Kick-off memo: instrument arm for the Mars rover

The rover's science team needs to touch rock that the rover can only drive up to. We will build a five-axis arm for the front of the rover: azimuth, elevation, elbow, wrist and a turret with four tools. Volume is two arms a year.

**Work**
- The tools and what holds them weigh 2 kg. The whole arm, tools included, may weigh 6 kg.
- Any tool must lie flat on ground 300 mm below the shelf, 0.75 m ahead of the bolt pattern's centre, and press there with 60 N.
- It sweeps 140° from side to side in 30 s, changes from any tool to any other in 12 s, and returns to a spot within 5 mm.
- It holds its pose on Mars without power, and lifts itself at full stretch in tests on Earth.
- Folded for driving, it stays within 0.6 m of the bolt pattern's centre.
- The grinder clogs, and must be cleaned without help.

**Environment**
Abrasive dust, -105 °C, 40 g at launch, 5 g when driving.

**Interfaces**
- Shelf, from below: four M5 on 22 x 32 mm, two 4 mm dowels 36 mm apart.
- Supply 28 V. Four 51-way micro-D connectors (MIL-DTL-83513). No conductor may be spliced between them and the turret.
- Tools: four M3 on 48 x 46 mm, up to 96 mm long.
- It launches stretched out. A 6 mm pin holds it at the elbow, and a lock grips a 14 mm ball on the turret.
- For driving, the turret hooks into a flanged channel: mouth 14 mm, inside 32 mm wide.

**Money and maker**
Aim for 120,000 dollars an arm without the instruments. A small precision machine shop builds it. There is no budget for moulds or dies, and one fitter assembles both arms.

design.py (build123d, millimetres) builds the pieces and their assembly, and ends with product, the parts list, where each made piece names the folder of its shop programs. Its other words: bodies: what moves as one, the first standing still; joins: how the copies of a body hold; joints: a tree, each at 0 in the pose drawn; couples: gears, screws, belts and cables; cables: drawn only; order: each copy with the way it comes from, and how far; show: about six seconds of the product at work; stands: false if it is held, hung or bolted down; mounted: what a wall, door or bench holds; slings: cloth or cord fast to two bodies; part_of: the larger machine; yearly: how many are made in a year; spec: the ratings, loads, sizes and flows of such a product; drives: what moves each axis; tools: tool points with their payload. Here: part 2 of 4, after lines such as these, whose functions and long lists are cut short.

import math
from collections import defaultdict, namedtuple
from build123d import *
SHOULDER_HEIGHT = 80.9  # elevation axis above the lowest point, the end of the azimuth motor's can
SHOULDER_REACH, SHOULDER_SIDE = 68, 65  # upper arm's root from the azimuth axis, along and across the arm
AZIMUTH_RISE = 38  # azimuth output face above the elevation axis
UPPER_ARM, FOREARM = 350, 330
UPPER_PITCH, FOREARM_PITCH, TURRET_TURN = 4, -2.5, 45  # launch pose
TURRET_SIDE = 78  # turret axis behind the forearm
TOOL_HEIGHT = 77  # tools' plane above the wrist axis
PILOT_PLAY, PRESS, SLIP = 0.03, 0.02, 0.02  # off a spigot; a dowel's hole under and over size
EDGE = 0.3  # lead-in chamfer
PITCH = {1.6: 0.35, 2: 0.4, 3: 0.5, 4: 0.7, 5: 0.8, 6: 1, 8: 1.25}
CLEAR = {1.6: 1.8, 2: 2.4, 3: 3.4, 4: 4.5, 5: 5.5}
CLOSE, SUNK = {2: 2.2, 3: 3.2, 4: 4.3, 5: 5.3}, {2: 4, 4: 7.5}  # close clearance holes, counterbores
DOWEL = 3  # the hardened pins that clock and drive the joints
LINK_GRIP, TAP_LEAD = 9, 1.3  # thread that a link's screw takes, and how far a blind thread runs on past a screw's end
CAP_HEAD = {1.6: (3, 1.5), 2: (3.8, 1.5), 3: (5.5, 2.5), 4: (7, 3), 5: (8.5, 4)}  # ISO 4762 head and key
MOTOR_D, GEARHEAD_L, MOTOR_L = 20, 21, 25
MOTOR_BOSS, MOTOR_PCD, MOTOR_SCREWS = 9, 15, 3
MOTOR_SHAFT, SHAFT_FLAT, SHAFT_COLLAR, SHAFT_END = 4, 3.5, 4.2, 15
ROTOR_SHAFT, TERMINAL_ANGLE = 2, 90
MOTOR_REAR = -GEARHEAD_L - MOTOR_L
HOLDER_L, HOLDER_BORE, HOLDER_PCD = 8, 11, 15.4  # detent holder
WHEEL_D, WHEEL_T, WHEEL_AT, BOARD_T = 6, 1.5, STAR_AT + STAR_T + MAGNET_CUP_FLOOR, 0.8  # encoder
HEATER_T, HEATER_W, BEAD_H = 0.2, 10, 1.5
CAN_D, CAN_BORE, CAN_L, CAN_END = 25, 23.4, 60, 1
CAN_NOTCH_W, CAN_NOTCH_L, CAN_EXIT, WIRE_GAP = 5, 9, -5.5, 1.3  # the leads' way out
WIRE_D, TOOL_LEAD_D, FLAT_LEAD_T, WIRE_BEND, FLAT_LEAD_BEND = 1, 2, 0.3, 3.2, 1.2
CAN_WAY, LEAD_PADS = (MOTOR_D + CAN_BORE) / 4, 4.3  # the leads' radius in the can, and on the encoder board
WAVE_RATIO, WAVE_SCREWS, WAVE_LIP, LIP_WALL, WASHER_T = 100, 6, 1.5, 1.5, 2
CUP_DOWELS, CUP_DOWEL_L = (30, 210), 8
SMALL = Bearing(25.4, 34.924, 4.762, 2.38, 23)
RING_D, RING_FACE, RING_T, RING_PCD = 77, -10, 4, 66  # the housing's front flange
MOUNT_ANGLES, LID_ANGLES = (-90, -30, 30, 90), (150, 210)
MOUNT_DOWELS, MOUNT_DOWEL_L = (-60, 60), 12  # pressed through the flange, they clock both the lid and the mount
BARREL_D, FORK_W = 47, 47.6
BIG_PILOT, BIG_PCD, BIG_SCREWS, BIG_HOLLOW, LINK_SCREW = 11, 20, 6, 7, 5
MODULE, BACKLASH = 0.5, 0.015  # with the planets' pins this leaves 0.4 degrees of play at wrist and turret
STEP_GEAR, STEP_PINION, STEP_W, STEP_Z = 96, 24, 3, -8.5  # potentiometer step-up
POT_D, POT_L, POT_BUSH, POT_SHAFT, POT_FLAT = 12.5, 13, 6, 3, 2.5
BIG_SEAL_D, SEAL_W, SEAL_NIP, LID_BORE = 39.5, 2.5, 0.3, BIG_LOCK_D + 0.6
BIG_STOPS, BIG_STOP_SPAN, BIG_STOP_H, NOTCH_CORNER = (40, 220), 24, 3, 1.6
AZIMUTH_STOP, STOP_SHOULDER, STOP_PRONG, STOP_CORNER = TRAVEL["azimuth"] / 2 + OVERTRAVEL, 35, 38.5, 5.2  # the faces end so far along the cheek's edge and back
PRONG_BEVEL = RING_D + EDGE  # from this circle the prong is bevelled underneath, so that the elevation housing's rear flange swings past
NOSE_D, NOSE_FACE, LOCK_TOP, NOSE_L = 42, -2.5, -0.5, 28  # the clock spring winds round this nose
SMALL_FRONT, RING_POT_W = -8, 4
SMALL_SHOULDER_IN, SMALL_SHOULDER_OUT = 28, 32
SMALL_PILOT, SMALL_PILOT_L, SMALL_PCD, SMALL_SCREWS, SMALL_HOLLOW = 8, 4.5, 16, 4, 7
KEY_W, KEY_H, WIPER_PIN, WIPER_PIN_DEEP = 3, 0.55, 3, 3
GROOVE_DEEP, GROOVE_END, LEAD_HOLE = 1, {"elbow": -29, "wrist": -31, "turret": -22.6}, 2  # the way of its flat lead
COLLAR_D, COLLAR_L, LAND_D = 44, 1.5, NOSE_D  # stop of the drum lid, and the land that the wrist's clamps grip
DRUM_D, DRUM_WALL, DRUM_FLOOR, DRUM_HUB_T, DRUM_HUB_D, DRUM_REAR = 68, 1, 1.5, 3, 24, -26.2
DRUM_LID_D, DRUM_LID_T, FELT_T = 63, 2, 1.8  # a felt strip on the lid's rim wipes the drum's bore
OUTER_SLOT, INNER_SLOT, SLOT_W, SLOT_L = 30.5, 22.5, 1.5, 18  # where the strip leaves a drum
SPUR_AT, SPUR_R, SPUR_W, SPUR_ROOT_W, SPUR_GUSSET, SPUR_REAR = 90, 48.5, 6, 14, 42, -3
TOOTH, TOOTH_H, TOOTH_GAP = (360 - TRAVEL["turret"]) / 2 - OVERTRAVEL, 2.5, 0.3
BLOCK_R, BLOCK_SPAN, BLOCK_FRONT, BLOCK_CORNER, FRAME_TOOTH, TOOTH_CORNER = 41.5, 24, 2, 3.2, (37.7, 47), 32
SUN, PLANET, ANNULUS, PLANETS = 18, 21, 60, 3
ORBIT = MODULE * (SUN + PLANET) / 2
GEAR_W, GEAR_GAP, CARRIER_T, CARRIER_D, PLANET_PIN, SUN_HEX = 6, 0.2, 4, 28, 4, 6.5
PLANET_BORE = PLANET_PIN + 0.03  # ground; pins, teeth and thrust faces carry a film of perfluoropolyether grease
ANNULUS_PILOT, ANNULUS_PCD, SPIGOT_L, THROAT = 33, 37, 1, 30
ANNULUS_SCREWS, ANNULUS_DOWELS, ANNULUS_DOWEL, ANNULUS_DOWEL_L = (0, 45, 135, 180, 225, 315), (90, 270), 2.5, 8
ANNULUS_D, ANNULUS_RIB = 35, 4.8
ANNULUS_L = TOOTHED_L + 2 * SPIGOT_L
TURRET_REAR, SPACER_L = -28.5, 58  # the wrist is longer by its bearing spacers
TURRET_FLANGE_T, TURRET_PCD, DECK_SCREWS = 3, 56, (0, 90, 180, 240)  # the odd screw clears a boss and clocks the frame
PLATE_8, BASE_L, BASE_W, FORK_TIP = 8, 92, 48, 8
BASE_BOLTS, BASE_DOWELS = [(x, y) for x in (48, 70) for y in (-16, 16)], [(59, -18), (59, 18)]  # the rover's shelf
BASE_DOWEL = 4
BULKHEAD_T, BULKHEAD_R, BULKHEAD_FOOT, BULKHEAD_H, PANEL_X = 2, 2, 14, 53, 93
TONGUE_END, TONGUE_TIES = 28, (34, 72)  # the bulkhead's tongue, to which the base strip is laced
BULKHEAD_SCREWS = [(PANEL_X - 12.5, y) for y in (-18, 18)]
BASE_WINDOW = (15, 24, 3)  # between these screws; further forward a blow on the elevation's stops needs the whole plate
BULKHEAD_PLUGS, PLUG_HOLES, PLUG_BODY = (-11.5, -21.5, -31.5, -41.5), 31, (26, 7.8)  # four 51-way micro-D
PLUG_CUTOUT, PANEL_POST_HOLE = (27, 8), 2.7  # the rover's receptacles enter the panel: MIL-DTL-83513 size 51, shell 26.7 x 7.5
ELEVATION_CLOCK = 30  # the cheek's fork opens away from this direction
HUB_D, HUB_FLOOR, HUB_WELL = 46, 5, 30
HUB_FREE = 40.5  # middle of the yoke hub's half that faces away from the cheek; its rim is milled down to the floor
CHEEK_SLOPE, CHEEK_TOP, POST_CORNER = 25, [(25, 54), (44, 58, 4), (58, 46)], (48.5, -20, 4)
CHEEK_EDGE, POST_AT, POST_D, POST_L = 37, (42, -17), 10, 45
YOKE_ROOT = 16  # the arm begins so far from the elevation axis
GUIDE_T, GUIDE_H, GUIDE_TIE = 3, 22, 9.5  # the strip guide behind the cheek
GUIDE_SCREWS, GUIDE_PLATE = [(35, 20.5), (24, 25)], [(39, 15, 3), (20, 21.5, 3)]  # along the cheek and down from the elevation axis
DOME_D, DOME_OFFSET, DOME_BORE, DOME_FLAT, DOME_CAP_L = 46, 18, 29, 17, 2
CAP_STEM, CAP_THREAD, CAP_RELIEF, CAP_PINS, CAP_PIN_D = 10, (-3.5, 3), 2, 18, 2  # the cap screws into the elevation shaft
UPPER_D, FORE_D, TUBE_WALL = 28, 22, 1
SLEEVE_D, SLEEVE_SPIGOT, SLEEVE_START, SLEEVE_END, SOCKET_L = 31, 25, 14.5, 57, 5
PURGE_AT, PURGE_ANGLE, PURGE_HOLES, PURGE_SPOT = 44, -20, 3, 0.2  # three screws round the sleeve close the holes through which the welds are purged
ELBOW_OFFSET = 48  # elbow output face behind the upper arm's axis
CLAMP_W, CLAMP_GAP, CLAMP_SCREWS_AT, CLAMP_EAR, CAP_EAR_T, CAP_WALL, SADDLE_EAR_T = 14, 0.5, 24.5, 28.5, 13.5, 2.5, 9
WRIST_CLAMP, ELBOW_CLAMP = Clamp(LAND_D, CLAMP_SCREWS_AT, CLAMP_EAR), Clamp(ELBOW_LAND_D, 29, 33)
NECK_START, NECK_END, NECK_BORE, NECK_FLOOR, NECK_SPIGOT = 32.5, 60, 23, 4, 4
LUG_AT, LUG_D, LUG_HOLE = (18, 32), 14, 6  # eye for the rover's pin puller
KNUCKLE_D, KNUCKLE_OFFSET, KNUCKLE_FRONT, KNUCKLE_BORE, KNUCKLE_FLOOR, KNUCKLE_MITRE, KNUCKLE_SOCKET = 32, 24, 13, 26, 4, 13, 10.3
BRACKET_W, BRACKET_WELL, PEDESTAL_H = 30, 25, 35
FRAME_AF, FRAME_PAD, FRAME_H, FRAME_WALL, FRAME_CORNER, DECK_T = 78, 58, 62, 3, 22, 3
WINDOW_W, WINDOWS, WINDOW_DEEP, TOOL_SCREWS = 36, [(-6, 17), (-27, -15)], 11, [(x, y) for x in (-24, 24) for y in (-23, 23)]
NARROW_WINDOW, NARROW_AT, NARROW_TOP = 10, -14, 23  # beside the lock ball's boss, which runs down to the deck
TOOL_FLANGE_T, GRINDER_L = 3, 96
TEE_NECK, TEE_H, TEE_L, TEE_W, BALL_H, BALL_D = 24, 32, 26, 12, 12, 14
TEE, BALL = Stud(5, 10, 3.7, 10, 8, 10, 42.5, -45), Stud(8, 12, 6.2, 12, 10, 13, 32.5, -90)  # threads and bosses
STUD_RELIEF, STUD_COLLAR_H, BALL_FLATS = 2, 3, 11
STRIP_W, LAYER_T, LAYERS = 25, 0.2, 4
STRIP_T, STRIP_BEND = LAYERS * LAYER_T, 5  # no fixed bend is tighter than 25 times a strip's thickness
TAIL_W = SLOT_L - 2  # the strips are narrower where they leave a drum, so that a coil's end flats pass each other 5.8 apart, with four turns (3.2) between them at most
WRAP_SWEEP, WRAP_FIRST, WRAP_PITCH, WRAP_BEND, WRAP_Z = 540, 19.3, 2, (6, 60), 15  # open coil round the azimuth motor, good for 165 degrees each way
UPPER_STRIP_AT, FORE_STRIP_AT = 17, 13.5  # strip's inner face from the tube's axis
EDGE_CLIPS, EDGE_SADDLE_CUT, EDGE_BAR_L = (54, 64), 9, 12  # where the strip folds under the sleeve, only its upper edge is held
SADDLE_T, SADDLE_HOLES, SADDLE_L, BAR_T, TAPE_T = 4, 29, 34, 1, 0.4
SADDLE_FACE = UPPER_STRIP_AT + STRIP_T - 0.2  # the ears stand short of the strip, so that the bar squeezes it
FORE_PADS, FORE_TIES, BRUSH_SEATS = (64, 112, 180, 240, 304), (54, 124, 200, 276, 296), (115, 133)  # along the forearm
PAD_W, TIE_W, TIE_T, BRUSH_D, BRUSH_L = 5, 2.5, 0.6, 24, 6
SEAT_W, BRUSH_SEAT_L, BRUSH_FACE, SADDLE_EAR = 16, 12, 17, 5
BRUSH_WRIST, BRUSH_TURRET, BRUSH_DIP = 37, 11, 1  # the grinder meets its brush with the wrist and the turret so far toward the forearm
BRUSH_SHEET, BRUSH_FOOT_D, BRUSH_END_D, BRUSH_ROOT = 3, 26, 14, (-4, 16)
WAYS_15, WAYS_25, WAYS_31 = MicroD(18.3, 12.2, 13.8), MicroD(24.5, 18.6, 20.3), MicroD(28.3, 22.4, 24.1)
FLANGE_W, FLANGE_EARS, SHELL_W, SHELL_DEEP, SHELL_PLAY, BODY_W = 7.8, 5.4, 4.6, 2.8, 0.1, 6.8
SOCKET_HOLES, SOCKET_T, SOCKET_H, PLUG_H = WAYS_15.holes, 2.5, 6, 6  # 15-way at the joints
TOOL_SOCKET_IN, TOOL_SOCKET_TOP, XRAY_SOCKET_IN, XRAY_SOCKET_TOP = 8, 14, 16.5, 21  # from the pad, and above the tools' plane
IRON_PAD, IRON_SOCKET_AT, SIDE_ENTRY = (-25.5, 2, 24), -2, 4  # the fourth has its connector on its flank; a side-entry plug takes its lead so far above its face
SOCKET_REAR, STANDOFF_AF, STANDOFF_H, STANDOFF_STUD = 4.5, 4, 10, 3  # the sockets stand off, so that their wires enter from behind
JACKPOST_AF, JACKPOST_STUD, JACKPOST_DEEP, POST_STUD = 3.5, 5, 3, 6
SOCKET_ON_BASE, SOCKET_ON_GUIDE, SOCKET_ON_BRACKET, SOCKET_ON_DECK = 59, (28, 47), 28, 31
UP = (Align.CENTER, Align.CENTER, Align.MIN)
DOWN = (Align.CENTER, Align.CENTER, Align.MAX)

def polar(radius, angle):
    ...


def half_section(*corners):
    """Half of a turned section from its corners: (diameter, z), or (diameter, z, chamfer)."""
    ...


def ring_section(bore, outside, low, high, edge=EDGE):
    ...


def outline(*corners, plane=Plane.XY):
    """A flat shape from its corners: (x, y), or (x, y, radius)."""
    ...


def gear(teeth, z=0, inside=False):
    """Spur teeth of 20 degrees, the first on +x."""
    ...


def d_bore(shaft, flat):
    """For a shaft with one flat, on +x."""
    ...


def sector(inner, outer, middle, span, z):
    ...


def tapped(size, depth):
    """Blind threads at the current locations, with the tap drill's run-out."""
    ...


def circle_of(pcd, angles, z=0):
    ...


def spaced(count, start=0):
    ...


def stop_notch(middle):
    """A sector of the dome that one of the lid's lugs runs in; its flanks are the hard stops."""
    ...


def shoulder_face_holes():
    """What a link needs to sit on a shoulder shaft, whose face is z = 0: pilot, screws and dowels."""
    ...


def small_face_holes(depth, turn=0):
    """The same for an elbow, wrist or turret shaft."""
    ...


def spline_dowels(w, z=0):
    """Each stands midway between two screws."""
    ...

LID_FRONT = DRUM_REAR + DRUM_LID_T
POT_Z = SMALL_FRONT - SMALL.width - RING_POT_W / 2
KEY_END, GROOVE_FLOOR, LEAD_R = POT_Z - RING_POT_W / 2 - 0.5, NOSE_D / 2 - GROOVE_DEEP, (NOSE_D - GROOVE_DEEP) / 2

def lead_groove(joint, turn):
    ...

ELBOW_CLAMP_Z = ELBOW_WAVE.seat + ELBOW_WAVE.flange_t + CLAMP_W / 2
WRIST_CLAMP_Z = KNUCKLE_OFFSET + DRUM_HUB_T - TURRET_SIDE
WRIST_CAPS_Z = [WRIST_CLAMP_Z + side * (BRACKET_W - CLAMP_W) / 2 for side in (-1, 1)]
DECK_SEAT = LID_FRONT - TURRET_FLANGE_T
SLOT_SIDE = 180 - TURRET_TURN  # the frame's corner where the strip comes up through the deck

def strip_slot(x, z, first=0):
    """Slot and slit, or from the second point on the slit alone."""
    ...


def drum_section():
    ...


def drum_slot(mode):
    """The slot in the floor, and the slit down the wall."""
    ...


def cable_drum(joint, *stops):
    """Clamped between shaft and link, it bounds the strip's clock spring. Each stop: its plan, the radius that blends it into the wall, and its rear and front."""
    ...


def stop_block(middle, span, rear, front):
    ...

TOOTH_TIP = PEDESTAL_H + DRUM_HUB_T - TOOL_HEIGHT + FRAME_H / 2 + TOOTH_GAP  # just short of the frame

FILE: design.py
def make_turret_drum():
    """It carries the turret's stop tooth on a block, and the spur that stops the wrist."""
    root, half = TOOTH_TIP + TOOTH_H, [(DRUM_LID_D / 2, SPUR_ROOT_W / 2), (SPUR_GUSSET, SPUR_W / 2, BLOCK_CORNER), (SPUR_R, SPUR_W / 2)]
    spur = Rot(0, 0, SPUR_AT) * outline(*half, *[(x, -y, *r) for x, y, *r in half[::-1]])
    return cable_drum("turret", stop_block(180, BLOCK_SPAN, root, BLOCK_FRONT), stop_block(180, TOOTH, TOOTH_TIP, root), (spur, BLOCK_CORNER, SPUR_REAR, BLOCK_FRONT))


def make_drum_lid():
    front, bore = LID_FRONT, NOSE_D + 0.1
    with BuildPart() as lid:
        revolve(half_section((bore, -NOSE_L, EDGE), (COLLAR_D, -NOSE_L), (COLLAR_D, DRUM_REAR), (DRUM_LID_D, DRUM_REAR), (DRUM_LID_D, front), (bore, front)), Axis.Z)
        extrude(strip_slot(INNER_SLOT, DRUM_REAR), DRUM_LID_T, mode=Mode.SUBTRACT)
    return lid.part


# ================================================================ Planetary stages
def make_ring_gear():
    """Fluted between the full-length ribs that take its screws and dowels."""
    with BuildPart() as ring:
        with BuildSketch() as plan:
            Circle(ANNULUS_D / 2)
            with Locations(circle_of(ANNULUS_PCD, ANNULUS_SCREWS + ANNULUS_DOWELS)):
                Circle(ANNULUS_RIB / 2)
            fillet([v for v in plan.vertices() if math.hypot(v.X, v.Y) < ANNULUS_PCD / 2], 3.2)
        extrude(amount=ANNULUS_L)
        with Locations((0, 0, SPIGOT_L / 2), (0, 0, ANNULUS_L - SPIGOT_L / 2)):
            Cylinder(ANNULUS_PILOT / 2, SPIGOT_L, mode=Mode.SUBTRACT)
        extrude(gear(ANNULUS, inside=True), ANNULUS_L, dir=(0, 0, 1), mode=Mode.SUBTRACT)
        with Locations(circle_of(ANNULUS_PCD, ANNULUS_SCREWS)):
            Hole(CLOSE[2] / 2)
        with Locations(circle_of(ANNULUS_PCD, ANNULUS_DOWELS, ANNULUS_L)):
            Hole((ANNULUS_DOWEL + SLIP) / 2, ANNULUS_DOWEL_L / 2 + 0.5)
    return ring.part


def make_planet():
    with BuildPart() as planet:
        extrude(gear(PLANET), GEAR_W, dir=(0, 0, 1))
        Hole(PLANET_BORE / 2)
    return planet.part


def make_input_sun():
    """Its D-shaped bore takes the gearhead's shaft; retaining compound fills the play."""
    with BuildPart() as sun:
        extrude(gear(SUN), GEAR_W, dir=(0, 0, 1))
        extrude(d_bore(MOTOR_SHAFT, SHAFT_FLAT), GEAR_W, mode=Mode.SUBTRACT)
    return sun.part


def make_second_sun():
    """Its hexagon sits in the first carrier; both run on the tip of the gearhead's shaft. At 9 N m each of three planets presses a tooth with 154 N, 260 MPa at the root."""
    with BuildPart() as sun:
        extrude(gear(SUN), GEAR_W + GEAR_GAP, dir=(0, 0, 1))
        with BuildSketch():
            RegularPolygon(SUN_HEX / 2, 6, major_radius=False)
        extrude(amount=-CARRIER_T)
        Hole((MOTOR_SHAFT + PILOT_PLAY) / 2)
    return sun.part


def make_carrier():
    with BuildPart() as carrier:
        revolve(half_section((0, 0), (CARRIER_D, 0, EDGE), (CARRIER_D, CARRIER_T, EDGE), (0, CARRIER_T)), Axis.Z)
        with BuildSketch():
            RegularPolygon((SUN_HEX - PRESS) / 2, 6, major_radius=False)
        extrude(amount=CARRIER_T, mode=Mode.SUBTRACT)
        with PolarLocations(ORBIT, PLANETS):
            Hole((PLANET_PIN - PRESS) / 2)
    return carrier.part


# ================================================================ Base and yoke
def fork_slot(clock):
    """Room for a shoulder housing's barrel, open to one side."""
    with BuildSketch() as slot:
        with Locations(Location(polar(-RING_D / 2, clock), clock)):
            SlotCenterToCenter(RING_D, FORK_W)
    return slot.sketch


CHEEK_Y = DOME_OFFSET - SHOULDER_SIDE - RING_FACE + RING_T  # the cheek's front face


def stop_faces():
    """The inner and outer ends of the base's two stops: the shoulder that the cheek's edge meets, and the prong that its back meets."""
    edge, back = CHEEK_EDGE - SHOULDER_REACH, CHEEK_Y + PLATE_8
    return ([Vector(edge, -reach).rotate(Axis.Z, AZIMUTH_STOP) for reach in (FORK_W / 4, STOP_SHOULDER)],
            [Vector(-reach, back).rotate(Axis.Z, -AZIMUTH_STOP) for reach in (FORK_W / 2, STOP_PRONG)])


def make_base_bracket():
    """Bolts under the rover's front shelf, holds the azimuth housing and stops the yoke; its top is z = 0."""
    shoulder, prong = ([(p.X, p.Y) for p in face] for face in stop_faces())
    with BuildPart() as base:
        with BuildSketch() as plan:
            Circle(RING_D / 2)
            Rectangle(BASE_L, BASE_W, align=(Align.MIN, Align.CENTER))
            fillet(plan.vertices(), 6)
            with Locations((-FORK_TIP, 0)):
                Rectangle(RING_D, 2 * RING_D, align=(Align.MAX, Align.CENTER), mode=Mode.SUBTRACT)
            add(outline(shoulder[0], (*shoulder[1], 2), (BASE_BOLTS[0][0], -BASE_W / 2), (0, 0)))
            add(outline((0, 0), (-FORK_TIP, math.sqrt(RING_D**2 / 4 - FORK_TIP**2)), (*prong[1], 1), prong[0]))
            fillet(plan.vertices().sort_by_distance(shoulder[0])[0], STOP_CORNER)
            add(fork_slot(0), mode=Mode.SUBTRACT)
            fillet([v for v in plan.vertices() if abs(v.X + FORK_TIP) < 0.01 and v.Y < 0], 2)
            with Locations((BULKHEAD_SCREWS[0][0], 0)):
                RectangleRounded(*BASE_WINDOW, mode=Mode.SUBTRACT)
        extrude(amount=-PLATE_8)
        bevel = half_section((PRONG_BEVEL, -PLATE_8), (PRONG_BEVEL + 4 * PLATE_8, -PLATE_8), (PRONG_BEVEL + 4 * PLATE_8, PLATE_8))
        revolve(Rot(0, 0, 90) * bevel, Axis.Z, 90, mode=Mode.SUBTRACT)
        with Locations(circle_of(RING_PCD, MOUNT_ANGLES)):
            Hole(4 / 2)
        with Locations(circle_of(RING_PCD, MOUNT_DOWELS)):
            Hole((DOWEL + SLIP) / 2)
        with Locations(BASE_BOLTS):
            Hole(CLEAR[5] / 2)
        with Locations(BASE_DOWELS):
            Hole((BASE_DOWEL + SLIP) / 2)
        with Locations(BULKHEAD_SCREWS):
            Hole(4 / 2)
        with Locations([(SOCKET_ON_BASE + side * SOCKET_HOLES / 2, 0) for side in (-1, 1)]):
            Hole(2 / 2)
    return base.part


TONGUE_ROOT = BULKHEAD_T + BULKHEAD_R - BULKHEAD_H  # where the panel narrows to the tongue


def make_bulkhead():
    """The connector panel under the base, with a tongue that carries the base strip; its foot's top is z = 0."""
    x, t, r, low = PANEL_X, BULKHEAD_T, BULKHEAD_R, -BULKHEAD_H
    toe, root = x - t - r - BULKHEAD_FOOT, TONGUE_ROOT
    with BuildPart() as panel:
        extrude(outline((toe, 0), (x, 0, r + t), (x, root), (x - t, root), (x - t, -t, r), (toe, -t), plane=Plane.XZ), BASE_W / 2, both=True)
        extrude(outline((x, root + t), (x, low, r + t), (TONGUE_END, low), (TONGUE_END, low + t), (x - t, low + t, r), (x - t, root + t), plane=Plane.XZ), STRIP_W / 2, both=True)
        with Locations(BULKHEAD_SCREWS):
            Hole(CLEAR[4] / 2, t)
        with BuildSketch(Plane.YZ.offset(x)):
            with Locations([(0, z) for z in BULKHEAD_PLUGS]):
                RectangleRounded(*PLUG_CUTOUT, 1)
                with GridLocations(PLUG_HOLES, 0, 2, 1):
                    Circle(PANEL_POST_HOLE / 2)
        extrude(amount=-t, mode=Mode.SUBTRACT)
    return panel.part


CHEEK = Plane((-SHOULDER_REACH, CHEEK_Y, -AZIMUTH_RISE), (1, 0, 0), (0, -1, 0))
CHEEK_BACK = Plane(CHEEK.origin + (0, PLATE_8, 0), (1, 0, 0), (0, 1, 0))
WRAP_OUT = SHOULDER_REACH - POST_AT[0] - (POST_D + STRIP_T) / 2  # the yoke strip's plane, from the azimuth axis


def make_yoke():
    """Sits on the azimuth shaft (z = 0) and holds the elevation housing in its cheek."""
    reach, top, root = CHEEK_TOP[-1][0], AZIMUTH_RISE, YOKE_ROOT - SHOULDER_REACH
    with BuildPart() as yoke:
        with BuildSketch(CHEEK) as cheek:
            Circle(RING_D / 2)
            add(outline((0, 0), polar(RING_D / 2, 90 + CHEEK_SLOPE), *CHEEK_TOP, (reach, top), (CHEEK_EDGE, top, 4), (CHEEK_EDGE, 12, 10), POST_CORNER, polar(RING_D / 2, CHEEK_SLOPE - 90)))
            with Locations(Location(polar(-FORK_TIP, ELEVATION_CLOCK), ELEVATION_CLOCK)):
                Rectangle(RING_D, 2 * RING_D, align=(Align.MAX, Align.CENTER), mode=Mode.SUBTRACT)
            add(fork_slot(ELEVATION_CLOCK), mode=Mode.SUBTRACT)
        extrude(amount=-PLATE_8)
        with BuildSketch():
            Circle(HUB_D / 2)
            add(outline((root - 3, CHEEK_Y), (reach - SHOULDER_REACH, CHEEK_Y), polar(HUB_D / 2, -58), polar(HUB_D / 2, 139), (root, CHEEK_Y + PLATE_8, 6), (root - 3, CHEEK_Y + PLATE_8)))
        extrude(amount=PLATE_8)
        with Locations((0, 0, HUB_FLOOR)):
            Cylinder(HUB_WELL / 2, PLATE_8, align=UP, mode=Mode.SUBTRACT)
        with Locations(Location((0, 0, HUB_FLOOR), HUB_FREE)):
            Box(HUB_D, 2 * HUB_D, PLATE_8, align=(Align.MIN, Align.CENTER, Align.MIN), mode=Mode.SUBTRACT)
        shoulder_face_holes()
        with Locations(CHEEK):
            with Locations(circle_of(RING_PCD, [a + ELEVATION_CLOCK for a in MOUNT_ANGLES])):
                Hole(4 / 2, PLATE_8)
            with Locations(circle_of(RING_PCD, [a + ELEVATION_CLOCK for a in MOUNT_DOWELS])):
                Hole((DOWEL + SLIP) / 2, PLATE_8)
            with Locations(POST_AT):
                Hole(4 / 2, PLATE_8)
        with Locations(CHEEK_BACK), Locations(GUIDE_SCREWS):
            Hole(3 / 2, PLATE_8)
    return yoke.part


GUIDE_FACE, GUIDE_LOW = SHOULDER_REACH - WRAP_OUT - STRIP_T / 2, SHOULDER_HEIGHT - WRAP_Z
GUIDE_SOCKET = Location(SOCKET_ON_GUIDE, 90)


def make_strip_guide():
    """Screwed behind the cheek (z = 0, y down); its web takes the pull of the azimuth coil, and its plate carries the elevation socket."""
    t, x, (near, far), high = GUIDE_T, GUIDE_FACE, GUIDE_PLATE, GUIDE_LOW - STRIP_W
    with BuildPart() as guide:
        extrude(outline(near, far, (far[0], GUIDE_LOW, far[2]), (near[0], GUIDE_LOW)), t, dir=(0, 0, 1))
        extrude(outline((near[0], 0), (x, 0, 2 * t), (x, GUIDE_H), (x - t, GUIDE_H), (x - t, t, t), (near[0], t), plane=Plane.XZ.offset(-high)), STRIP_W, dir=(0, 1, 0))
        with Locations(GUIDE_SCREWS):
            Hole(CLEAR[3] / 2, t)
        with Locations(GUIDE_SOCKET), GridLocations(SOCKET_HOLES, 0, 2, 1):
            Hole(2 / 2, t)
    return guide.part


# ================================================================ Links
DOME_MOUTH = DOME_OFFSET + math.sqrt(DOME_D**2 - (DOME_BORE + 2) ** 2) / 2
DOME_TURN = ELEVATION_CLOCK + UPPER_PITCH  # the elevation housing's angle to the dome in the launch pose


def dome_section(bore, low):
    """Half section of the shoulder's ball, above z = low."""
    with BuildSketch(Plane.XZ) as half:
        with Locations((0, DOME_OFFSET)):
            Circle(DOME_D / 2)
            Rectangle(DOME_D, DOME_OFFSET, align=(Align.CENTER, Align.MAX))
        with Locations((bore / 2, low)):
            Rectangle(DOME_D, DOME_D, align=(Align.MIN, Align.MIN), mode=Mode.INTERSECT)
    return half.sketch


def make_shoulder_dome():
    """Root of the upper arm, on the elevation shaft (z = 0); the tube leaves along -x."""
    with BuildPart() as dome:
        revolve(dome_section(BIG_PILOT, 0), Axis.Z)
        revolve(half_section((0, HUB_FLOOR), (DOME_BORE, HUB_FLOOR), (DOME_BORE, DOME_MOUTH, EDGE), (DOME_D, DOME_MOUTH), (DOME_D, DOME_D), (0, DOME_D)), Axis.Z, mode=Mode.SUBTRACT)
        shoulder_face_holes()
        for middle in BIG_STOPS:
            extrude(stop_notch(DOME_TURN + middle), BIG_STOP_H + 0.5, dir=(0, 0, 1), mode=Mode.SUBTRACT)
        with Locations(Location((-DOME_FLAT, 0, DOME_OFFSET), (0, -90, 0))):
            Cylinder(SLEEVE_D / 2 + 0.5, DOME_D / 2, align=UP, mode=Mode.SUBTRACT)  # spot face and socket for the sleeve
            Hole(SLEEVE_SPIGOT / 2, DOME_FLAT)
    return dome.part


def make_dome_cap():
    """Covers the link's screws; a pin spanner turns it by the two holes, which also vent the tube."""
    spigot, under, (tip, neck) = DOME_BORE - 0.2, DOME_MOUTH - DOME_CAP_L, CAP_THREAD
    with BuildPart() as cap:
        revolve(dome_section(0, DOME_MOUTH), Axis.Z)
        revolve(half_section((0, tip), (4, tip, 0.5), (4, neck), (3, neck), (3, neck + CAP_RELIEF), (CAP_STEM, neck + CAP_RELIEF), (CAP_STEM, under), (spigot, under, EDGE), (spigot, DOME_MOUTH),
                             (0, DOME_MOUTH)), Axis.Z)
        with PolarLocations(CAP_PINS / 2, 2):
            Hole(CAP_PIN_D / 2)
    return cap.part


PURGE_SEATS = [Rot(0, 0, a) * Location((SLEEVE_D / 2 - PURGE_SPOT, 0, PURGE_AT), (0, 90, 0)) for a in spaced(PURGE_HOLES, PURGE_ANGLE)]


def make_shoulder_sleeve():
    """Between dome and tube; z runs along the upper arm from the elevation axis."""
    spigot, bore = SLEEVE_SPIGOT - 0.05, UPPER_D - 2 * TUBE_WALL
    with BuildPart() as sleeve:
        revolve(half_section((spigot - 2, SLEEVE_START), (spigot, SLEEVE_START, EDGE), (spigot, DOME_FLAT), (SLEEVE_D, DOME_FLAT), (SLEEVE_D, SLEEVE_END, 0.6), (UPPER_D + 0.1, SLEEVE_END, EDGE),
                             (UPPER_D + 0.1, SLEEVE_END - SOCKET_L), (bore + 1, SLEEVE_END - SOCKET_L), (bore + 1, DOME_FLAT + 2), (spigot - 2, DOME_FLAT + 2)), Axis.Z)
        with Locations(PURGE_SEATS):
            Cylinder(SUNK[2] / 2, 1, align=UP, mode=Mode.SUBTRACT)
            Hole(2 / 2, 3)
    return sleeve.part


UPPER_TUBE_L = UPPER_ARM - NECK_END - SLEEVE_END + SOCKET_L
FORE_TUBE_L = FOREARM - 2 * KNUCKLE_SOCKET


def link_tube(diameter, length):
    with BuildPart() as tube:
        revolve(ring_section(diameter - 2 * TUBE_WALL, diameter, 0, length, 0), Axis.Z)
    return tube.part


def make_upper_arm_tube():
    return link_tube(UPPER_D, UPPER_TUBE_L)


def make_forearm_tube():
    return link_tube(FORE_D, FORE_TUBE_L)


def saddle(c, *top):
    """Half of a split clamp on the +x side of its land, with the corners of what it carries on its +y side, mirrored."""
    half = [(CLAMP_GAP, c.ear), *top]
    with BuildSketch() as shape:
        add(outline(*half, *[(x, -y, *r) for x, y, *r in half[::-1]]))
        Circle(c.land / 2, mode=Mode.SUBTRACT)
    return shape.sketch


def clamp_holes(c, diameter, depth, levels):
    with Locations([Location((0, side * c.screws_at, z), (0, 90, 0)) for side in (-1, 1) for z in levels]):
        Hole(diameter / 2, depth)


def split_cap(c):
    with BuildPart() as cap:
        with BuildSketch() as shape:
            Circle(c.land / 2 + CAP_WALL)
            Rectangle(2 * CAP_EAR_T, 2 * c.ear)
            fillet([v for v in shape.vertices() if abs(v.Y) < c.land / 2 and abs(v.X - CAP_EAR_T) < 0.01], 3.5)
            add(saddle(c, (c.land, c.ear)), mode=Mode.INTERSECT)
        extrude(amount=CLAMP_W / 2, both=True)
        clamp_holes(c, CLEAR[4], CAP_EAR_T + 1, [0])
        with Locations(Location((c.land / 2, 0, 0), (0, 90, 0))):
            Hole((DOWEL - PRESS) / 2, CAP_WALL + 1)
    return cap.part


def make_clamp_cap():
    return split_cap(WRIST_CLAMP)


def make_elbow_clamp_cap():
    return split_cap(ELBOW_CLAMP)


NECK_Z = -ELBOW_OFFSET - ELBOW_CLAMP_Z  # the tube's axis from the middle of the clamp


def make_elbow_fitting():
    """End of the upper arm, in the elbow's frame (-y is up): saddle, launch lug and the neck for the tube."""
    spigot, shoulder, lug = UPPER_D - 2 * TUBE_WALL - 0.1, UPPER_D / 2 + 4, (LUG_AT[0], -LUG_AT[1])
    c, tangents = ELBOW_CLAMP, [polar(LUG_D / 2, a) for a in (-110, -26)]
    with BuildPart() as fitting:
        with BuildSketch():
            add(saddle(c, (SADDLE_EAR_T, c.ear), (NECK_START, shoulder)))
            with Locations(lug):
                Circle(LUG_D / 2)
            add(outline((CLAMP_GAP, -c.ear), *[(lug[0] + x, lug[1] + y) for x, y in tangents], (NECK_START, -shoulder), (SADDLE_EAR_T, -c.screws_at)))
        extrude(amount=CLAMP_W / 2, both=True)
        with Locations(Location((0, 0, NECK_Z), (0, 90, 0))):
            add(revolve(half_section((0, NECK_START), (UPPER_D, NECK_START), (UPPER_D, NECK_END), (spigot, NECK_END), (spigot, NECK_END + NECK_SPIGOT), (NECK_BORE, NECK_END + NECK_SPIGOT),
                                     (NECK_BORE, NECK_START + NECK_FLOOR), (0, NECK_START + NECK_FLOOR)), Axis.Z, mode=Mode.PRIVATE))
        with Locations(lug):
            Hole(LUG_HOLE / 2)
        with Locations([Location((CLAMP_GAP, side * c.screws_at, 0), (0, 90, 0)) for side in (-1, 1)]):
            tapped(4, SADDLE_EAR_T - CLAMP_GAP)
    return fitting.part


def make_forearm_knuckle():
    """Mitred end of the forearm, on a drum (z = 0); the tube leaves along +x, and the open mitre lets the key in."""
    top, r = KNUCKLE_OFFSET + KNUCKLE_FRONT, KNUCKLE_D / 2
    with BuildPart() as knuckle:
        revolve(half_section((SMALL_PILOT, 0, EDGE), (KNUCKLE_D, 0, EDGE), (KNUCKLE_D, top), (KNUCKLE_BORE, top), (KNUCKLE_BORE, KNUCKLE_FLOOR), (SMALL_PILOT, KNUCKLE_FLOOR)), Axis.Z)
        small_face_holes(KNUCKLE_FLOOR)
        extrude(outline((-r, top - KNUCKLE_MITRE), (KNUCKLE_MITRE - r, top), (-r, top), plane=Plane.XZ), r, both=True, mode=Mode.SUBTRACT)
        with Locations(Location((KNUCKLE_SOCKET, 0, KNUCKLE_OFFSET), (0, 90, 0))):
            Cylinder((FORE_D + 0.1) / 2, r, align=UP, mode=Mode.SUBTRACT)
    return knuckle.part


PEDESTAL = Plane((PEDESTAL_H, 0, 0), (0, -1, 0), (-1, 0, 0))

def make_wrist_bracket():
    """Clamped on the wrist housing, it carries the turret's shaft on +x."""
    with BuildPart() as bracket:
        extrude(saddle(WRIST_CLAMP, (SADDLE_EAR_T, CLAMP_EAR, 1), (SADDLE_EAR_T, CLAMP_EAR - 6, 5.5), (LAND_D / 2, BRACKET_W / 2, 6), (PEDESTAL_H, BRACKET_W / 2)), BRACKET_W / 2, both=True)
        with Locations(Location((PEDESTAL_H - KNUCKLE_FLOOR, 0, 0), (0, 90, 0))):
            Cylinder(BRACKET_WELL / 2, PEDESTAL_H, align=DOWN, mode=Mode.SUBTRACT)
        with Locations(PEDESTAL):
            small_face_holes(KNUCKLE_FLOOR)
        clamp_holes(WRIST_CLAMP, 4, SADDLE_EAR_T + 3, [z - WRIST_CLAMP_Z for z in WRIST_CAPS_Z])
        with Locations((SOCKET_ON_BRACKET, 0, -BRACKET_W / 2)), GridLocations(0, SOCKET_HOLES, 1, 2):
            tapped(2, STANDOFF_STUD + 0.5)
    return bracket.part


DECK_Z = PEDESTAL_H + DRUM_HUB_T - DECK_SEAT - TOOL_HEIGHT  # the deck's underside from the tools' plane
DECK_SOCKET = Location(polar(SOCKET_ON_DECK, SLOT_SIDE + 180), SLOT_SIDE + 90)
TOOL_PADS = {side: Plane((*polar(FRAME_AF / 2, side), 0), (*polar(1, side + 90), 0), (*polar(1, side), 0)) for side in spaced(4)}


def windows(side):
    """Of a tool's pad: (middle, width, low, high)."""
    upper, lower = WINDOWS
    return [(NARROW_AT, NARROW_WINDOW, upper[0], NARROW_TOP) if side == BALL.angle % 360 else (0, WINDOW_W, *upper), (0, WINDOW_W, *lower)]


def make_turret_frame():
    """An eight-sided box round the turret actuator, with a pad for each tool and a stop tooth under one corner; z = 0 is the tools' plane."""
    a, p, i = FRAME_AF / 2, FRAME_PAD / 2, FRAME_AF / 2 - FRAME_WALL
    bosses = [(polar(s.radius, s.angle), s.boss / 2) for s in (TEE, BALL)]
    with BuildPart() as frame:
        extrude(outline((a, -p), (a, p), (p, a), (-p, a), (-a, p), (-a, -p), (-p, -a), (p, -a)), FRAME_H / 2, both=True)
        extrude(outline((i, -i, TOOTH_CORNER), (i, i, FRAME_CORNER), (-i, i, FRAME_CORNER), (-i, -i, FRAME_CORNER), plane=Plane.XY.offset(DECK_Z)), FRAME_H, dir=(0, 0, -1), mode=Mode.SUBTRACT)
        extrude(sector(*FRAME_TOOTH, SLOT_SIDE + 180, TOOTH, -FRAME_H / 2), TOOTH_H, dir=(0, 0, -1))
        with BuildSketch(Plane.XY.offset(DECK_Z + DECK_T)) as well:
            RectangleRounded(2 * i, 2 * i, FRAME_CORNER)
            for at, radius in bosses:
                with Locations(at):
                    Circle(radius, mode=Mode.SUBTRACT)
            fillet([v for v in well.vertices() if any(abs(math.dist((v.X, v.Y), at) - radius) < 0.01 for at, radius in bosses)], 7)
        extrude(amount=FRAME_H, mode=Mode.SUBTRACT)
        Hole(COLLAR_D / 2)
        with BuildSketch(Plane.XY.offset(DECK_Z)):
            with Locations(Location(polar(INNER_SLOT - 2, SLOT_SIDE), SLOT_SIDE)):
                RectangleRounded(9, SLOT_L + 3, 3.5)
        extrude(amount=DECK_T, mode=Mode.SUBTRACT)
        with Locations(circle_of(TURRET_PCD, DECK_SCREWS, DECK_Z)):
            Hole(CLEAR[3] / 2, DECK_T)
        with Locations((0, 0, DECK_Z)), Locations(DECK_SOCKET), GridLocations(SOCKET_HOLES, 0, 2, 1):
            Hole(2 / 2, DECK_T)
        for side, pad in TOOL_PADS.items():
            with BuildSketch(pad):
                for middle, width, low, high in windows(side):
                    with Locations((middle, (low + high) / 2)):
                        RectangleRounded(width, high - low, min(5.5, 0.4 * width))
            extrude(amount=-WINDOW_DEEP, mode=Mode.SUBTRACT)
        with Locations(*TOOL_PADS.values()), Locations(TOOL_SCREWS):
            Hole(3 / 2, WINDOW_DEEP + 1)
        for s in (TEE, BALL):
            with Locations((*polar(s.radius, s.angle), FRAME_H / 2)):
                tapped(s.size, s.length + TAP_LEAD)
    return frame.part


def stud(s, *head):
    """The thread with its relief, a collar, and the stem up to the head's corners."""
    revolve(half_section((0, -s.length), (s.size, -s.length, 0.75 * PITCH[s.size]), (s.size, -STUD_RELIEF), (s.core, -STUD_RELIEF), (s.core, 0), (s.collar, 0), (s.collar, STUD_COLLAR_H),
                         (s.stem, STUD_COLLAR_H), *head), Axis.Z)


def flats(across, low, high):
    with Locations((0, 0, low)), PolarLocations(across / 2, 2):
        Box(TEE_L, TEE_L, high - low, align=(Align.MIN, Align.CENTER, Align.MIN), mode=Mode.SUBTRACT)


def make_parking_tee():
    """Its crossbar, 9 beyond the stem each way, enters a flanged channel on the rover before each drive. The collar is faced at assembly until the bar tightens square."""
    with BuildPart() as tee:
        stud(TEE, (TEE.stem, TEE_NECK), (TEE_L, TEE_NECK, 1), (TEE_L, TEE_H, 2), (0, TEE_H))
        flats(TEE_W, TEE_NECK, TEE_H)
    return tee.part


BALL_NECK = BALL_H - math.sqrt(BALL_D**2 - BALL.collar**2) / 2


def make_lock_ball():
    """The launch lock's sprung pins close on it. At 40 g they pull with 1060 N, which is 100 MPa in the stem and 110 in the thread's relief."""
    with BuildPart() as ball:
        with Locations((0, 0, BALL_H)):
            Sphere(BALL_D / 2)
        split(bisect_by=Plane.XY.offset(BALL_NECK))
        stud(BALL, (BALL.stem, BALL_NECK), (0, BALL_NECK))
        flats(BALL_FLATS, 0, STUD_COLLAR_H)
    return ball.part


# ================================================================ Cable supports; x points away from the tube's axis
def strip_saddle(seat):
    face, half, w = SADDLE_FACE, SADDLE_L / 2, STRIP_W / 2 + 0.2
    with BuildPart() as block:
        with BuildSketch():
            add(outline((9, -9), (face - SADDLE_EAR, -w), (face - SADDLE_EAR, -half), (face, -half), (face, -w), (UPPER_STRIP_AT, -w), (UPPER_STRIP_AT, w), (face, w), (face, half), (face - SADDLE_EAR, half), (face - SADDLE_EAR, w), (9, 9)))
            Circle(seat / 2, mode=Mode.SUBTRACT)
        extrude(amount=SADDLE_T / 2, both=True)
        with Locations([Location((face, side * SADDLE_HOLES / 2, 0), (0, 90, 0)) for side in (-1, 1)]):
            Hole(1.6 / 2, SADDLE_EAR)
    return block.part


def make_cable_saddle():
    return strip_saddle(UPPER_D + 2 * TAPE_T)


def make_sleeve_saddle():
    return strip_saddle(SLEEVE_D)


def make_edge_saddle():
    """A sleeve saddle with one ear."""
    with BuildPart() as block:
        add(strip_saddle(SLEEVE_D))
        split(bisect_by=Plane.XZ.offset(-EDGE_SADDLE_CUT))
    return block.part


def make_edge_bar():
    """A finger over the strip's edge; origin on its screw."""
    with BuildPart() as bar:
        with BuildSketch():
            with Locations(((EDGE_BAR_L - SADDLE_L + SADDLE_HOLES) / 2, 0)):
                SlotOverall(EDGE_BAR_L, SADDLE_T)
            Circle(CLEAR[1.6] / 2, mode=Mode.SUBTRACT)
        extrude(amount=BAR_T)
    return bar.part


def make_cable_bar():
    with BuildPart() as bar:
        with BuildSketch():
            SlotOverall(SADDLE_L, SADDLE_T)
            with GridLocations(SADDLE_HOLES, 0, 2, 1):
                Circle(CLEAR[1.6] / 2, mode=Mode.SUBTRACT)
        extrude(amount=BAR_T)
    return bar.part


def forearm_seat(face, width, length):
    with BuildPart() as block:
        with BuildSketch():
            with Locations((face, 0)):
                Rectangle(face - 6, width, align=(Align.MAX, Align.CENTER))
            Circle(FORE_D / 2, mode=Mode.SUBTRACT)
        extrude(amount=length / 2, both=True)
    return block.part


def make_strip_pad():
    return forearm_seat(FORE_STRIP_AT - TAPE_T, SEAT_W, PAD_W)


def make_brush_seat():
    with BuildPart() as seat:
        add(forearm_seat(BRUSH_FACE, SEAT_W, BRUSH_SEAT_L))
        with Locations(Location((BRUSH_FACE, 0, 0), (0, 90, 0))):
            Hole(3 / 2, BRUSH_FACE)
    return seat.part


BRUSH_REACH = FRAME_AF / 2 + GRINDER_L + BRUSH_L - BRUSH_DIP  # the bracket's flange from the turret axis
BRUSH_OUT, BRUSH_IN = polar(BRUSH_REACH, BRUSH_TURRET)
BRUSH_RISE = (TURRET_SIDE - BRUSH_IN - BRUSH_FACE) / math.cos(math.radians(BRUSH_TURRET))
BRUSH_PLANE = BRUSH_OUT - BRUSH_RISE * math.sin(math.radians(BRUSH_TURRET))  # the bracket's bend from the wrist axis
BRUSH_AT = FOREARM - BRUSH_PLANE / math.cos(math.radians(BRUSH_WRIST))  # where the bend crosses the forearm's axis
BRUSH_SPOT = (BRUSH_PLANE * math.tan(math.radians(BRUSH_WRIST)) - TOOL_HEIGHT, BRUSH_RISE)  # on the flange: along the bend, and up from it
BRUSH_BEND, BRUSH_FLANGE = 90 + BRUSH_TURRET, Plane.YZ.rotated((0, BRUSH_TURRET, 0))
BRUSH_SETBACK = 2 * BRUSH_SHEET * math.tan(math.radians(BRUSH_BEND / 2))
BRUSH_SCREWS = [polar(BRUSH_AT - s, -BRUSH_WRIST) for s in BRUSH_SEATS]


def rounded_tab(root, centre, diameter):
    """From a straight root to a round end."""
    with BuildSketch() as tab:
        with BuildLine():
            Line(*root)
            CenterArc(centre, diameter / 2, 0, 360)
        make_hull()
    return tab.sketch


def make_brush_bracket():
    """Holds the brush out behind the forearm; its foot lies on z = 0, and its flange leans over it so as to stand square to the grinder."""
    t, root, (first, last) = BRUSH_SHEET, BRUSH_SETBACK + BRUSH_SHEET, BRUSH_ROOT
    outer, inner = (BRUSH_FLANGE.from_local_coords((0, root, z)) for z in (0, t))
    with BuildPart() as bracket:
        extrude(outline((root, 0), (0, 0, 2 * t), (outer.X, outer.Z), (inner.X, inner.Z), (BRUSH_SETBACK / 2, t, t), (root, t), plane=Plane.XZ.offset(-first)), last - first, dir=(0, 1, 0))
        extrude(rounded_tab([(root, side) for side in BRUSH_ROOT], polar(BRUSH_AT - sum(BRUSH_SEATS) / 2, -BRUSH_WRIST), BRUSH_FOOT_D), t, dir=(0, 0, 1))
        extrude(BRUSH_FLANGE * rounded_tab([(side, root) for side in BRUSH_ROOT], BRUSH_SPOT, BRUSH_END_D), t, dir=BRUSH_FLANGE.z_dir)
        with Locations([(*p, t) for p in BRUSH_SCREWS]):
            Hole(CLEAR[3] / 2, t)
        with Locations(BRUSH_FLANGE), Locations(BRUSH_SPOT):
            Hole(3 / 2, t)
    return bracket.part


# ================================================================ Bought: fasteners and bearings
def cap_screw(size, length):
    """ISO 4762."""
    head, key = CAP_HEAD[size]
    with BuildPart() as screw:
        revolve(half_section((0, -length), (size, -length, 0.12 * size), (size, 0), (head, 0), (head, size, 0.1 * size), (0, size)), Axis.Z)
        with BuildSketch(Plane.XY.offset(size)):
            RegularPolygon(key / 2, 6, major_radius=False)
        extrude(amount=-0.55 * size, mode=Mode.SUBTRACT)
    return screw.part


def make_set_screw():
    with BuildPart() as screw:
        revolve(half_section((0, -5), (3, -5, 0.36), (3, 0), (0, 0)), Axis.Z)
        with BuildSketch():
            RegularPolygon(1.5 / 2, 6, major_radius=False)
        extrude(amount=-2, mode=Mode.SUBTRACT)
    return screw.part


def round_pin(diameter, length):
    """A dowel, or a disc magnet."""
    with BuildPart() as pin:
        revolve(half_section((0, 0), (diameter, 0, 0.08 * diameter), (diameter, length, 0.08 * diameter), (0, length)), Axis.Z)
    return pin.part


def make_cable_post():
    with BuildPart() as post:
        revolve(half_section((0, -POST_STUD), (4, -POST_STUD, 0.5), (4, 0), (POST_D, 0), (POST_D, POST_L, 0.4), (0, POST_L)), Axis.Z)
        with BuildSketch(Plane.XY.offset(POST_L)):
            RegularPolygon(CAP_HEAD[4][1] / 2, 6, major_radius=False)
        extrude(amount=-3, mode=Mode.SUBTRACT)
    return post.part


def hex_post(across, height, stud_l, deep, body=None):
    """A stand-off or jackpost: a hexagon on z = 0 with an M2 thread in it, and an M2 stud below. body: a plain shank above the stud."""
    with BuildPart() as post:
        with BuildSketch():
            RegularPolygon(across / 2, 6, major_radius=False, rotation=30)
        extrude(amount=height)
        Cylinder(2 / 2, stud_l, align=DOWN)
        if body:
            Cylinder(body / 2, BULKHEAD_T - 0.2, align=DOWN)
        with Locations((0, 0, height)):
            Hole(2 / 2, deep)
    return post.part


def bearing_ring(b, outer):
    middle = (b.bore + b.od) / 2
    low, high = (middle + 0.6 * b.ball, b.od) if outer else (b.bore, middle - 0.6 * b.ball)
    with BuildPart() as ring:
        revolve(ring_section(low, high, 0, b.width, 0.15), Axis.Z)
        with Locations((0, 0, b.width / 2)):
            Torus(middle / 2, 0.51 * b.ball, mode=Mode.SUBTRACT)
    return ring.part


def bearing_balls(b):
    middle = (b.bore + b.od) / 2
    with BuildPart() as balls:
        revolve(ring_section(middle - 0.35 * b.ball, middle + 0.35 * b.ball, b.width / 2 - 0.2 * b.ball, b.width / 2 + 0.6 * b.ball, 0), Axis.Z)
        with Locations((0, 0, b.width / 2)), PolarLocations(middle / 2, b.balls):
            Sphere(b.ball / 2)
    return balls.part


def lip_seal(shaft, bore):
    """A PTFE jacket, open to the dust's side round its spring; drawn free, so that land and seat squeeze it by 12 to 15%."""
    bore, lip = bore + SEAL_NIP, shaft - SEAL_NIP
    with BuildPart() as seal:
        revolve(half_section((shaft + 0.5, 0), (bore, 0, 0.2), (bore, SEAL_W), (bore - 1, SEAL_W), (bore - 1, 0.8), (shaft + 1.3, 0.8), (lip + 1, SEAL_W), (lip, SEAL_W), (lip, SEAL_W - 0.8)), Axis.Z)
    return seal.part


# ================================================================ Bought: drives and sensors
def make_gearhead():
    with BuildPart() as case:
        revolve(half_section((MOTOR_SHAFT + 1.6, 1.5), (MOTOR_BOSS, 1.5, 0.2), (MOTOR_BOSS, 0), (MOTOR_D, 0, EDGE), (MOTOR_D, -GEARHEAD_L), (MOTOR_D - 3.6, -GEARHEAD_L),
                             (MOTOR_D - 3.6, -5), (MOTOR_SHAFT + 1.6, -5)), Axis.Z)
        with PolarLocations(MOTOR_PCD / 2, MOTOR_SCREWS):
            Hole(2 / 2, 4.5)
    return case.part


def make_gearhead_shaft():
    """With the three planet carriers that turn behind it."""
    collar = MOTOR_SHAFT + 1.54
    with BuildPart() as shaft:
        revolve(half_section((0, SHAFT_END), (MOTOR_SHAFT, SHAFT_END, EDGE), (MOTOR_SHAFT, SHAFT_COLLAR), (collar, SHAFT_COLLAR), (collar, -GEARHEAD_L + 1), (0, -GEARHEAD_L + 1)), Axis.Z)
        with Locations([(0, 0, -5.1 - 5.2 * k) for k in range(3)]):
            Cylinder(MOTOR_D / 2 - 2, 4.5, align=DOWN)
        with Locations((SHAFT_FLAT - MOTOR_SHAFT / 2, 0, SHAFT_COLLAR)):
            Box(MOTOR_SHAFT, MOTOR_SHAFT, SHAFT_END, align=(Align.MIN, Align.CENTER, Align.MIN), mode=Mode.SUBTRACT)
    return shaft.part


def make_motor():
    bore, boss = ROTOR_SHAFT + 0.06, HOLDER_BORE - PILOT_PLAY
    with BuildPart() as motor:
        revolve(half_section((bore, -GEARHEAD_L), (MOTOR_D, -GEARHEAD_L), (MOTOR_D, MOTOR_REAR, EDGE), (boss, MOTOR_REAR), (boss, MOTOR_REAR - 0.6), (bore, MOTOR_REAR - 0.6),
                             (bore, MOTOR_REAR + 5), (MOTOR_D - 5, MOTOR_REAR + 5), (MOTOR_D - 5, -GEARHEAD_L - 2), (bore, -GEARHEAD_L - 2)), Axis.Z)
        with Locations((0, 0, MOTOR_REAR)):
            with PolarLocations(HOLDER_PCD / 2, 2):
                Hole(1.6 / 2, 4.5)
            with PolarLocations(HOLDER_PCD / 2, 2, -TERMINAL_ANGLE):
                Cylinder(0.8 / 2, HOLDER_L + BOARD_T + 0.6, align=DOWN)
    return motor.part


def make_rotor():
    end, front = MOTOR_REAR - WHEEL_AT + 0.1, -GEARHEAD_L - 2.1
    with BuildPart() as rotor:
        revolve(half_section((0, end), (ROTOR_SHAFT, end, 0.2), (ROTOR_SHAFT, MOTOR_REAR + 5.1), (MOTOR_D - 5.6, MOTOR_REAR + 5.1, 1), (MOTOR_D - 5.6, front, 1), (ROTOR_SHAFT, front),
                             (ROTOR_SHAFT, 0.8 - GEARHEAD_L), (0, 0.8 - GEARHEAD_L)), Axis.Z)
    return rotor.part


def make_encoder_wheel():
    with BuildPart() as magnet:
        Cylinder(WHEEL_D / 2, WHEEL_T, align=UP)
    return magnet.part


def plain_ring(bore, outside, width):
    with BuildPart() as ring:
        revolve(ring_section(bore, outside, 0, width, 0), Axis.Z)
    return ring.part


def make_circular_spline(w):
    with BuildPart() as ring:
        revolve(ring_section(1.002 * w.pitch_d, w.od, -w.width, 0), Axis.Z)
        with PolarLocations(w.pcd / 2, w.holes):
            Hole(3.5 / 2)
        with Locations(spline_dowels(w)):
            Hole((DOWEL + SLIP) / 2)
    return ring.part


def make_flexspline(w):
    d, t = 0.993 * w.pitch_d, 0.012 * w.pitch_d
    with BuildPart() as cup:
        revolve(half_section((w.bore, w.cup), (w.boss, w.cup), (w.boss, w.cup - t / 2), (d - t, w.cup - t / 2, 3.5 * t), (d - t, t), (d, 0), (d, -w.width), (d - 3 * t, -w.width),
                             (d - 3 * t, w.cup - 1.5 * t, 3 * t), (w.boss, w.cup - 1.5 * t), (w.boss, w.cup - w.boss_t), (w.bore, w.cup - w.boss_t)), Axis.Z)
        with PolarLocations(w.boss_pcd / 2, WAVE_SCREWS):
            Hole(CLEAR[w.bolt] / 2)
        with Locations(circle_of(w.pin_pcd, CUP_DOWELS)):
            Hole((DOWEL + SLIP) / 2)
    return cup.part


def make_wave_generator(w):
    """Bored for the gearhead's shaft; its hub points into the cup."""
    race, face, bore = 0.82 * w.pitch_d, w.width - 0.3, MOTOR_SHAFT + SLIP
    with BuildPart() as plug:
        revolve(half_section((bore, 0), (0.95 * w.pitch_d, 0, EDGE), (0.95 * w.pitch_d, face, EDGE), (race + 2.4, face), (race + 2.4, face / 2), (race - 2.4, face / 2), (race - 2.4, face),
                             (w.hub, face), (w.hub, w.width + w.hub_h, EDGE), (bore, w.width + w.hub_h)), Axis.Z)
        with Locations((0, 0, face / 2 + 0.6)), PolarLocations(race / 2, 23):
            Sphere(0.035 * w.pitch_d)
        with Locations([Rot(0, 0, a) * Location((0, 0, w.width + w.hub_h / 2), (0, 90, 0)) for a in (0, 90)]):
            Cylinder(3 / 2, w.hub / 2, align=UP, mode=Mode.SUBTRACT)
    return plug.part


def make_pot_case():
    with BuildPart() as case:
        revolve(half_section((0, -POT_L), (POT_D, -POT_L, 0.5), (POT_D, 0), (POT_BUSH, 0), (POT_BUSH, RING_T), (POT_SHAFT + 0.06, RING_T), (POT_SHAFT + 0.06, -6), (0, -6)), Axis.Z)
    return case.part


def make_pot_shaft():
    seat = RING_T + STEP_Z - RING_FACE
    with BuildPart() as shaft:
        revolve(half_section((0, -5.9), (POT_SHAFT, -5.9), (POT_SHAFT, seat + STEP_W, 0.2), (0, seat + STEP_W)), Axis.Z)
        with Locations((POT_FLAT - POT_SHAFT / 2, 0, seat)):
            Box(POT_SHAFT, POT_SHAFT, STEP_W, align=(Align.MIN, Align.CENTER, Align.MIN), mode=Mode.SUBTRACT)
    return shaft.part


def make_step_up_pinion():
    """Two half-width wheels, which a spring between them turns against each other until each lies on one flank of the gear."""
    spread = math.degrees(2 * BACKLASH / (MODULE * STEP_PINION))
    with BuildPart() as pinion:
        for k, turn in enumerate((-spread, spread)):
            extrude(Rot(0, 0, turn) * gear(STEP_PINION, k * STEP_W / 2), STEP_W / 2, dir=(0, 0, 1))
        extrude(d_bore(POT_SHAFT, POT_FLAT), STEP_W, mode=Mode.SUBTRACT)
    return pinion.part


def make_pot_track():
    """Its lug, on +x, marks the track's gap and carries the lead."""
    with BuildPart() as track:
        Cylinder(SMALL.od / 2, RING_POT_W)
        Box(SMALL.od / 2 + KEY_H - 0.05, KEY_W - PILOT_PLAY, RING_POT_W, align=(Align.MIN, Align.CENTER, Align.CENTER))
        Hole((SMALL_SHOULDER_OUT - 1) / 2)
    return track.part


def make_pot_wiper():
    """Its notch, on +x, lies under the contact."""
    with BuildPart() as wiper:
        Cylinder((SMALL_SHOULDER_OUT - 1.4) / 2, RING_POT_W)
        Hole(SMALL.bore / 2)
        Box(SMALL.bore / 2 + 1.2, WIPER_PIN + PILOT_PLAY, RING_POT_W, align=(Align.MIN, Align.CENTER, Align.CENTER), mode=Mode.SUBTRACT)
    return wiper.part


def make_can_grommet():
    """Fills the can's notch, and is squeezed by its flanks; each lead has a hole of its own size."""
    with BuildPart() as grommet:
        with Locations((0, CAN_D / 2, 0)):
            Box(CAN_NOTCH_W + 0.6, 1.4, CAN_NOTCH_L, align=DOWN)
        with Locations([Location((x, CAN_WAY + WIRE_BEND, CAN_EXIT - WIRE_BEND), (0, 90, 0)) for x in (0, WIRE_GAP)]):
            Torus(WIRE_BEND, WIRE_D / 2, mode=Mode.SUBTRACT)
    return grommet.part


def lead_seal(joint):
    """Silicone that fills the cross hole and the groove round a ring potentiometer's lead, and the turret's hole through its flange."""
    with BuildPart() as seal:
        extrude(lead_groove(joint, 0), GROOVE_DEEP)
        with Locations(Location((SMALL.od / 2 + KEY_H + EDGE, 0, POT_Z), (0, 90, 0))):
            Cylinder(KEY_W / 2, (NOSE_D - SMALL.od) / 2, align=UP)
        revolve(ring_section(SMALL.od, NOSE_D, -NOSE_L, 0, 0), Axis.Z, mode=Mode.INTERSECT)
        if joint == "turret":
            with Locations((LEAD_R, 0, TURRET_REAR)):
                Cylinder(LEAD_HOLE / 2, LID_FRONT + EDGE - TURRET_REAR, align=UP)
        with BuildLine(Plane.XZ) as lead:
            FilletPolyline((SMALL.od / 2, POT_Z), (LEAD_R, POT_Z), (LEAD_R, TURRET_REAR), radius=FLAT_LEAD_BEND)
        with BuildSketch(Plane.YZ.offset(SMALL.od / 2)) as section:
            with Locations((0, POT_Z)):
                Circle(0.75 * FLAT_LEAD_T)
        sweep(section.sketch, lead.line, mode=Mode.SUBTRACT)
    return seal.part


def less_the_strip(x):
    with Locations((x - STRIP_T / 2, 0)):
        Box(STRIP_T, TAIL_W, DRUM_D, align=(Align.MIN, Align.CENTER, Align.CENTER), mode=Mode.SUBTRACT)


def make_lid_seal():
    """Silicone in slot and slit, round the strip."""
    with BuildPart() as seal:
        extrude(strip_slot(INNER_SLOT, DRUM_REAR), DRUM_LID_T)
        Cylinder(DRUM_LID_D / 2, DRUM_D, mode=Mode.INTERSECT)
        less_the_strip(INNER_SLOT)
    return seal.part


def make_drum_seal():
    with BuildPart() as seal:
        drum_slot(Mode.ADD)
        revolve(drum_section(), Axis.Z, mode=Mode.INTERSECT)
        less_the_strip(OUTER_SLOT)
    return seal.part


def make_thermistor():
    with BuildPart() as bead:
        Box(5, 3, BEAD_H, align=UP)
        fillet(bead.edges().filter_by(Axis.Z), 1)
    return bead.part


# ================================================================ Bought: connectors and harness
def d_shell(length, width, z):
    half = length / 2
    return outline((-half, width / 2, 1), (half, width / 2, 1), (half - 1, -width / 2, 1), (1 - half, -width / 2, 1), plane=Plane.XY.offset(z))


def ears(ways):
    return [(side * ways.holes / 2, 0) for side in (-1, 1)]


def micro_d_flange(ways):
    with BuildSketch() as flange:
        RectangleRounded(ways.holes + FLANGE_EARS, FLANGE_W, 1)
        with Locations(ears(ways)):
            Circle(CLEAR[2] / 2, mode=Mode.SUBTRACT)
    return flange.sketch


def shell_recess(ways, face):
    """Takes a plug's shell, one way round only."""
    extrude(face * d_shell(ways.shell + SHELL_PLAY, SHELL_W + SHELL_PLAY, 0), -SHELL_DEEP - 2 * SHELL_PLAY, dir=face.z_axis.direction, mode=Mode.SUBTRACT)


def socket_face(ways, face):
    """The recess, between two jackposts that are set into the socket's body; z of face points at the plug."""
    shell_recess(ways, face)
    with Locations(face), Locations(ears(ways)):
        Hole(2 / 2, JACKPOST_DEEP + 1)


def make_joint_socket():
    with BuildPart() as socket:
        extrude(micro_d_flange(WAYS_15), SOCKET_T)
        Box(WAYS_15.body, BODY_W, SOCKET_H, align=UP)
        Box(WAYS_15.body, BODY_W, SOCKET_REAR, align=DOWN)
        shell_recess(WAYS_15, Pos(0, 0, SOCKET_H))
    return socket.part


def micro_d_plug(ways, height=PLUG_H):
    with BuildPart() as plug:
        Box(ways.body, BODY_W, height, align=UP)
        chamfer(plug.edges().group_by(Axis.Z)[-1], 0.6)
        extrude(micro_d_flange(ways), SOCKET_T)
        extrude(d_shell(ways.shell, SHELL_W, 0), SHELL_DEEP, dir=(0, 0, -1))
    return plug.part


# The mating faces of the tools' sockets, in their pads' frames
TOOL_FACE = Location(Plane((0, TOOL_SOCKET_TOP, -TOOL_SOCKET_IN), (1, 0, 0), (0, 1, 0)))
XRAY_FACE = Location(Plane((NARROW_AT, XRAY_SOCKET_TOP, -XRAY_SOCKET_IN), (0, 0, -1), (0, 1, 0)))
IRON_FACE = Location(Plane((IRON_PAD[0], IRON_SOCKET_AT, IRON_PAD[2]), (0, 0, 1), (-1, 0, 0)))


def tool_socket(ways, face, width, length):
    """Stands on the back of a tool's flange."""
    with BuildPart() as socket:
        with Locations((face.position.X, face.position.Y, 0)):
            Box(width, SOCKET_H + 1, length, align=(Align.CENTER, Align.MAX, Align.MAX))
        chamfer(socket.edges().group_by(Axis.Z)[0], EDGE)
        socket_face(ways, face)
    return socket.part


def make_tool_socket():
    return tool_socket(WAYS_25, TOOL_FACE, WAYS_25.holes + FLANGE_EARS, TOOL_SOCKET_IN + FLANGE_W / 2)


def make_xray_socket():
    """It lies lengthwise, to pass the narrow window."""
    return tool_socket(WAYS_15, XRAY_FACE, FLANGE_W, XRAY_SOCKET_IN + (WAYS_15.holes + FLANGE_EARS) / 2)
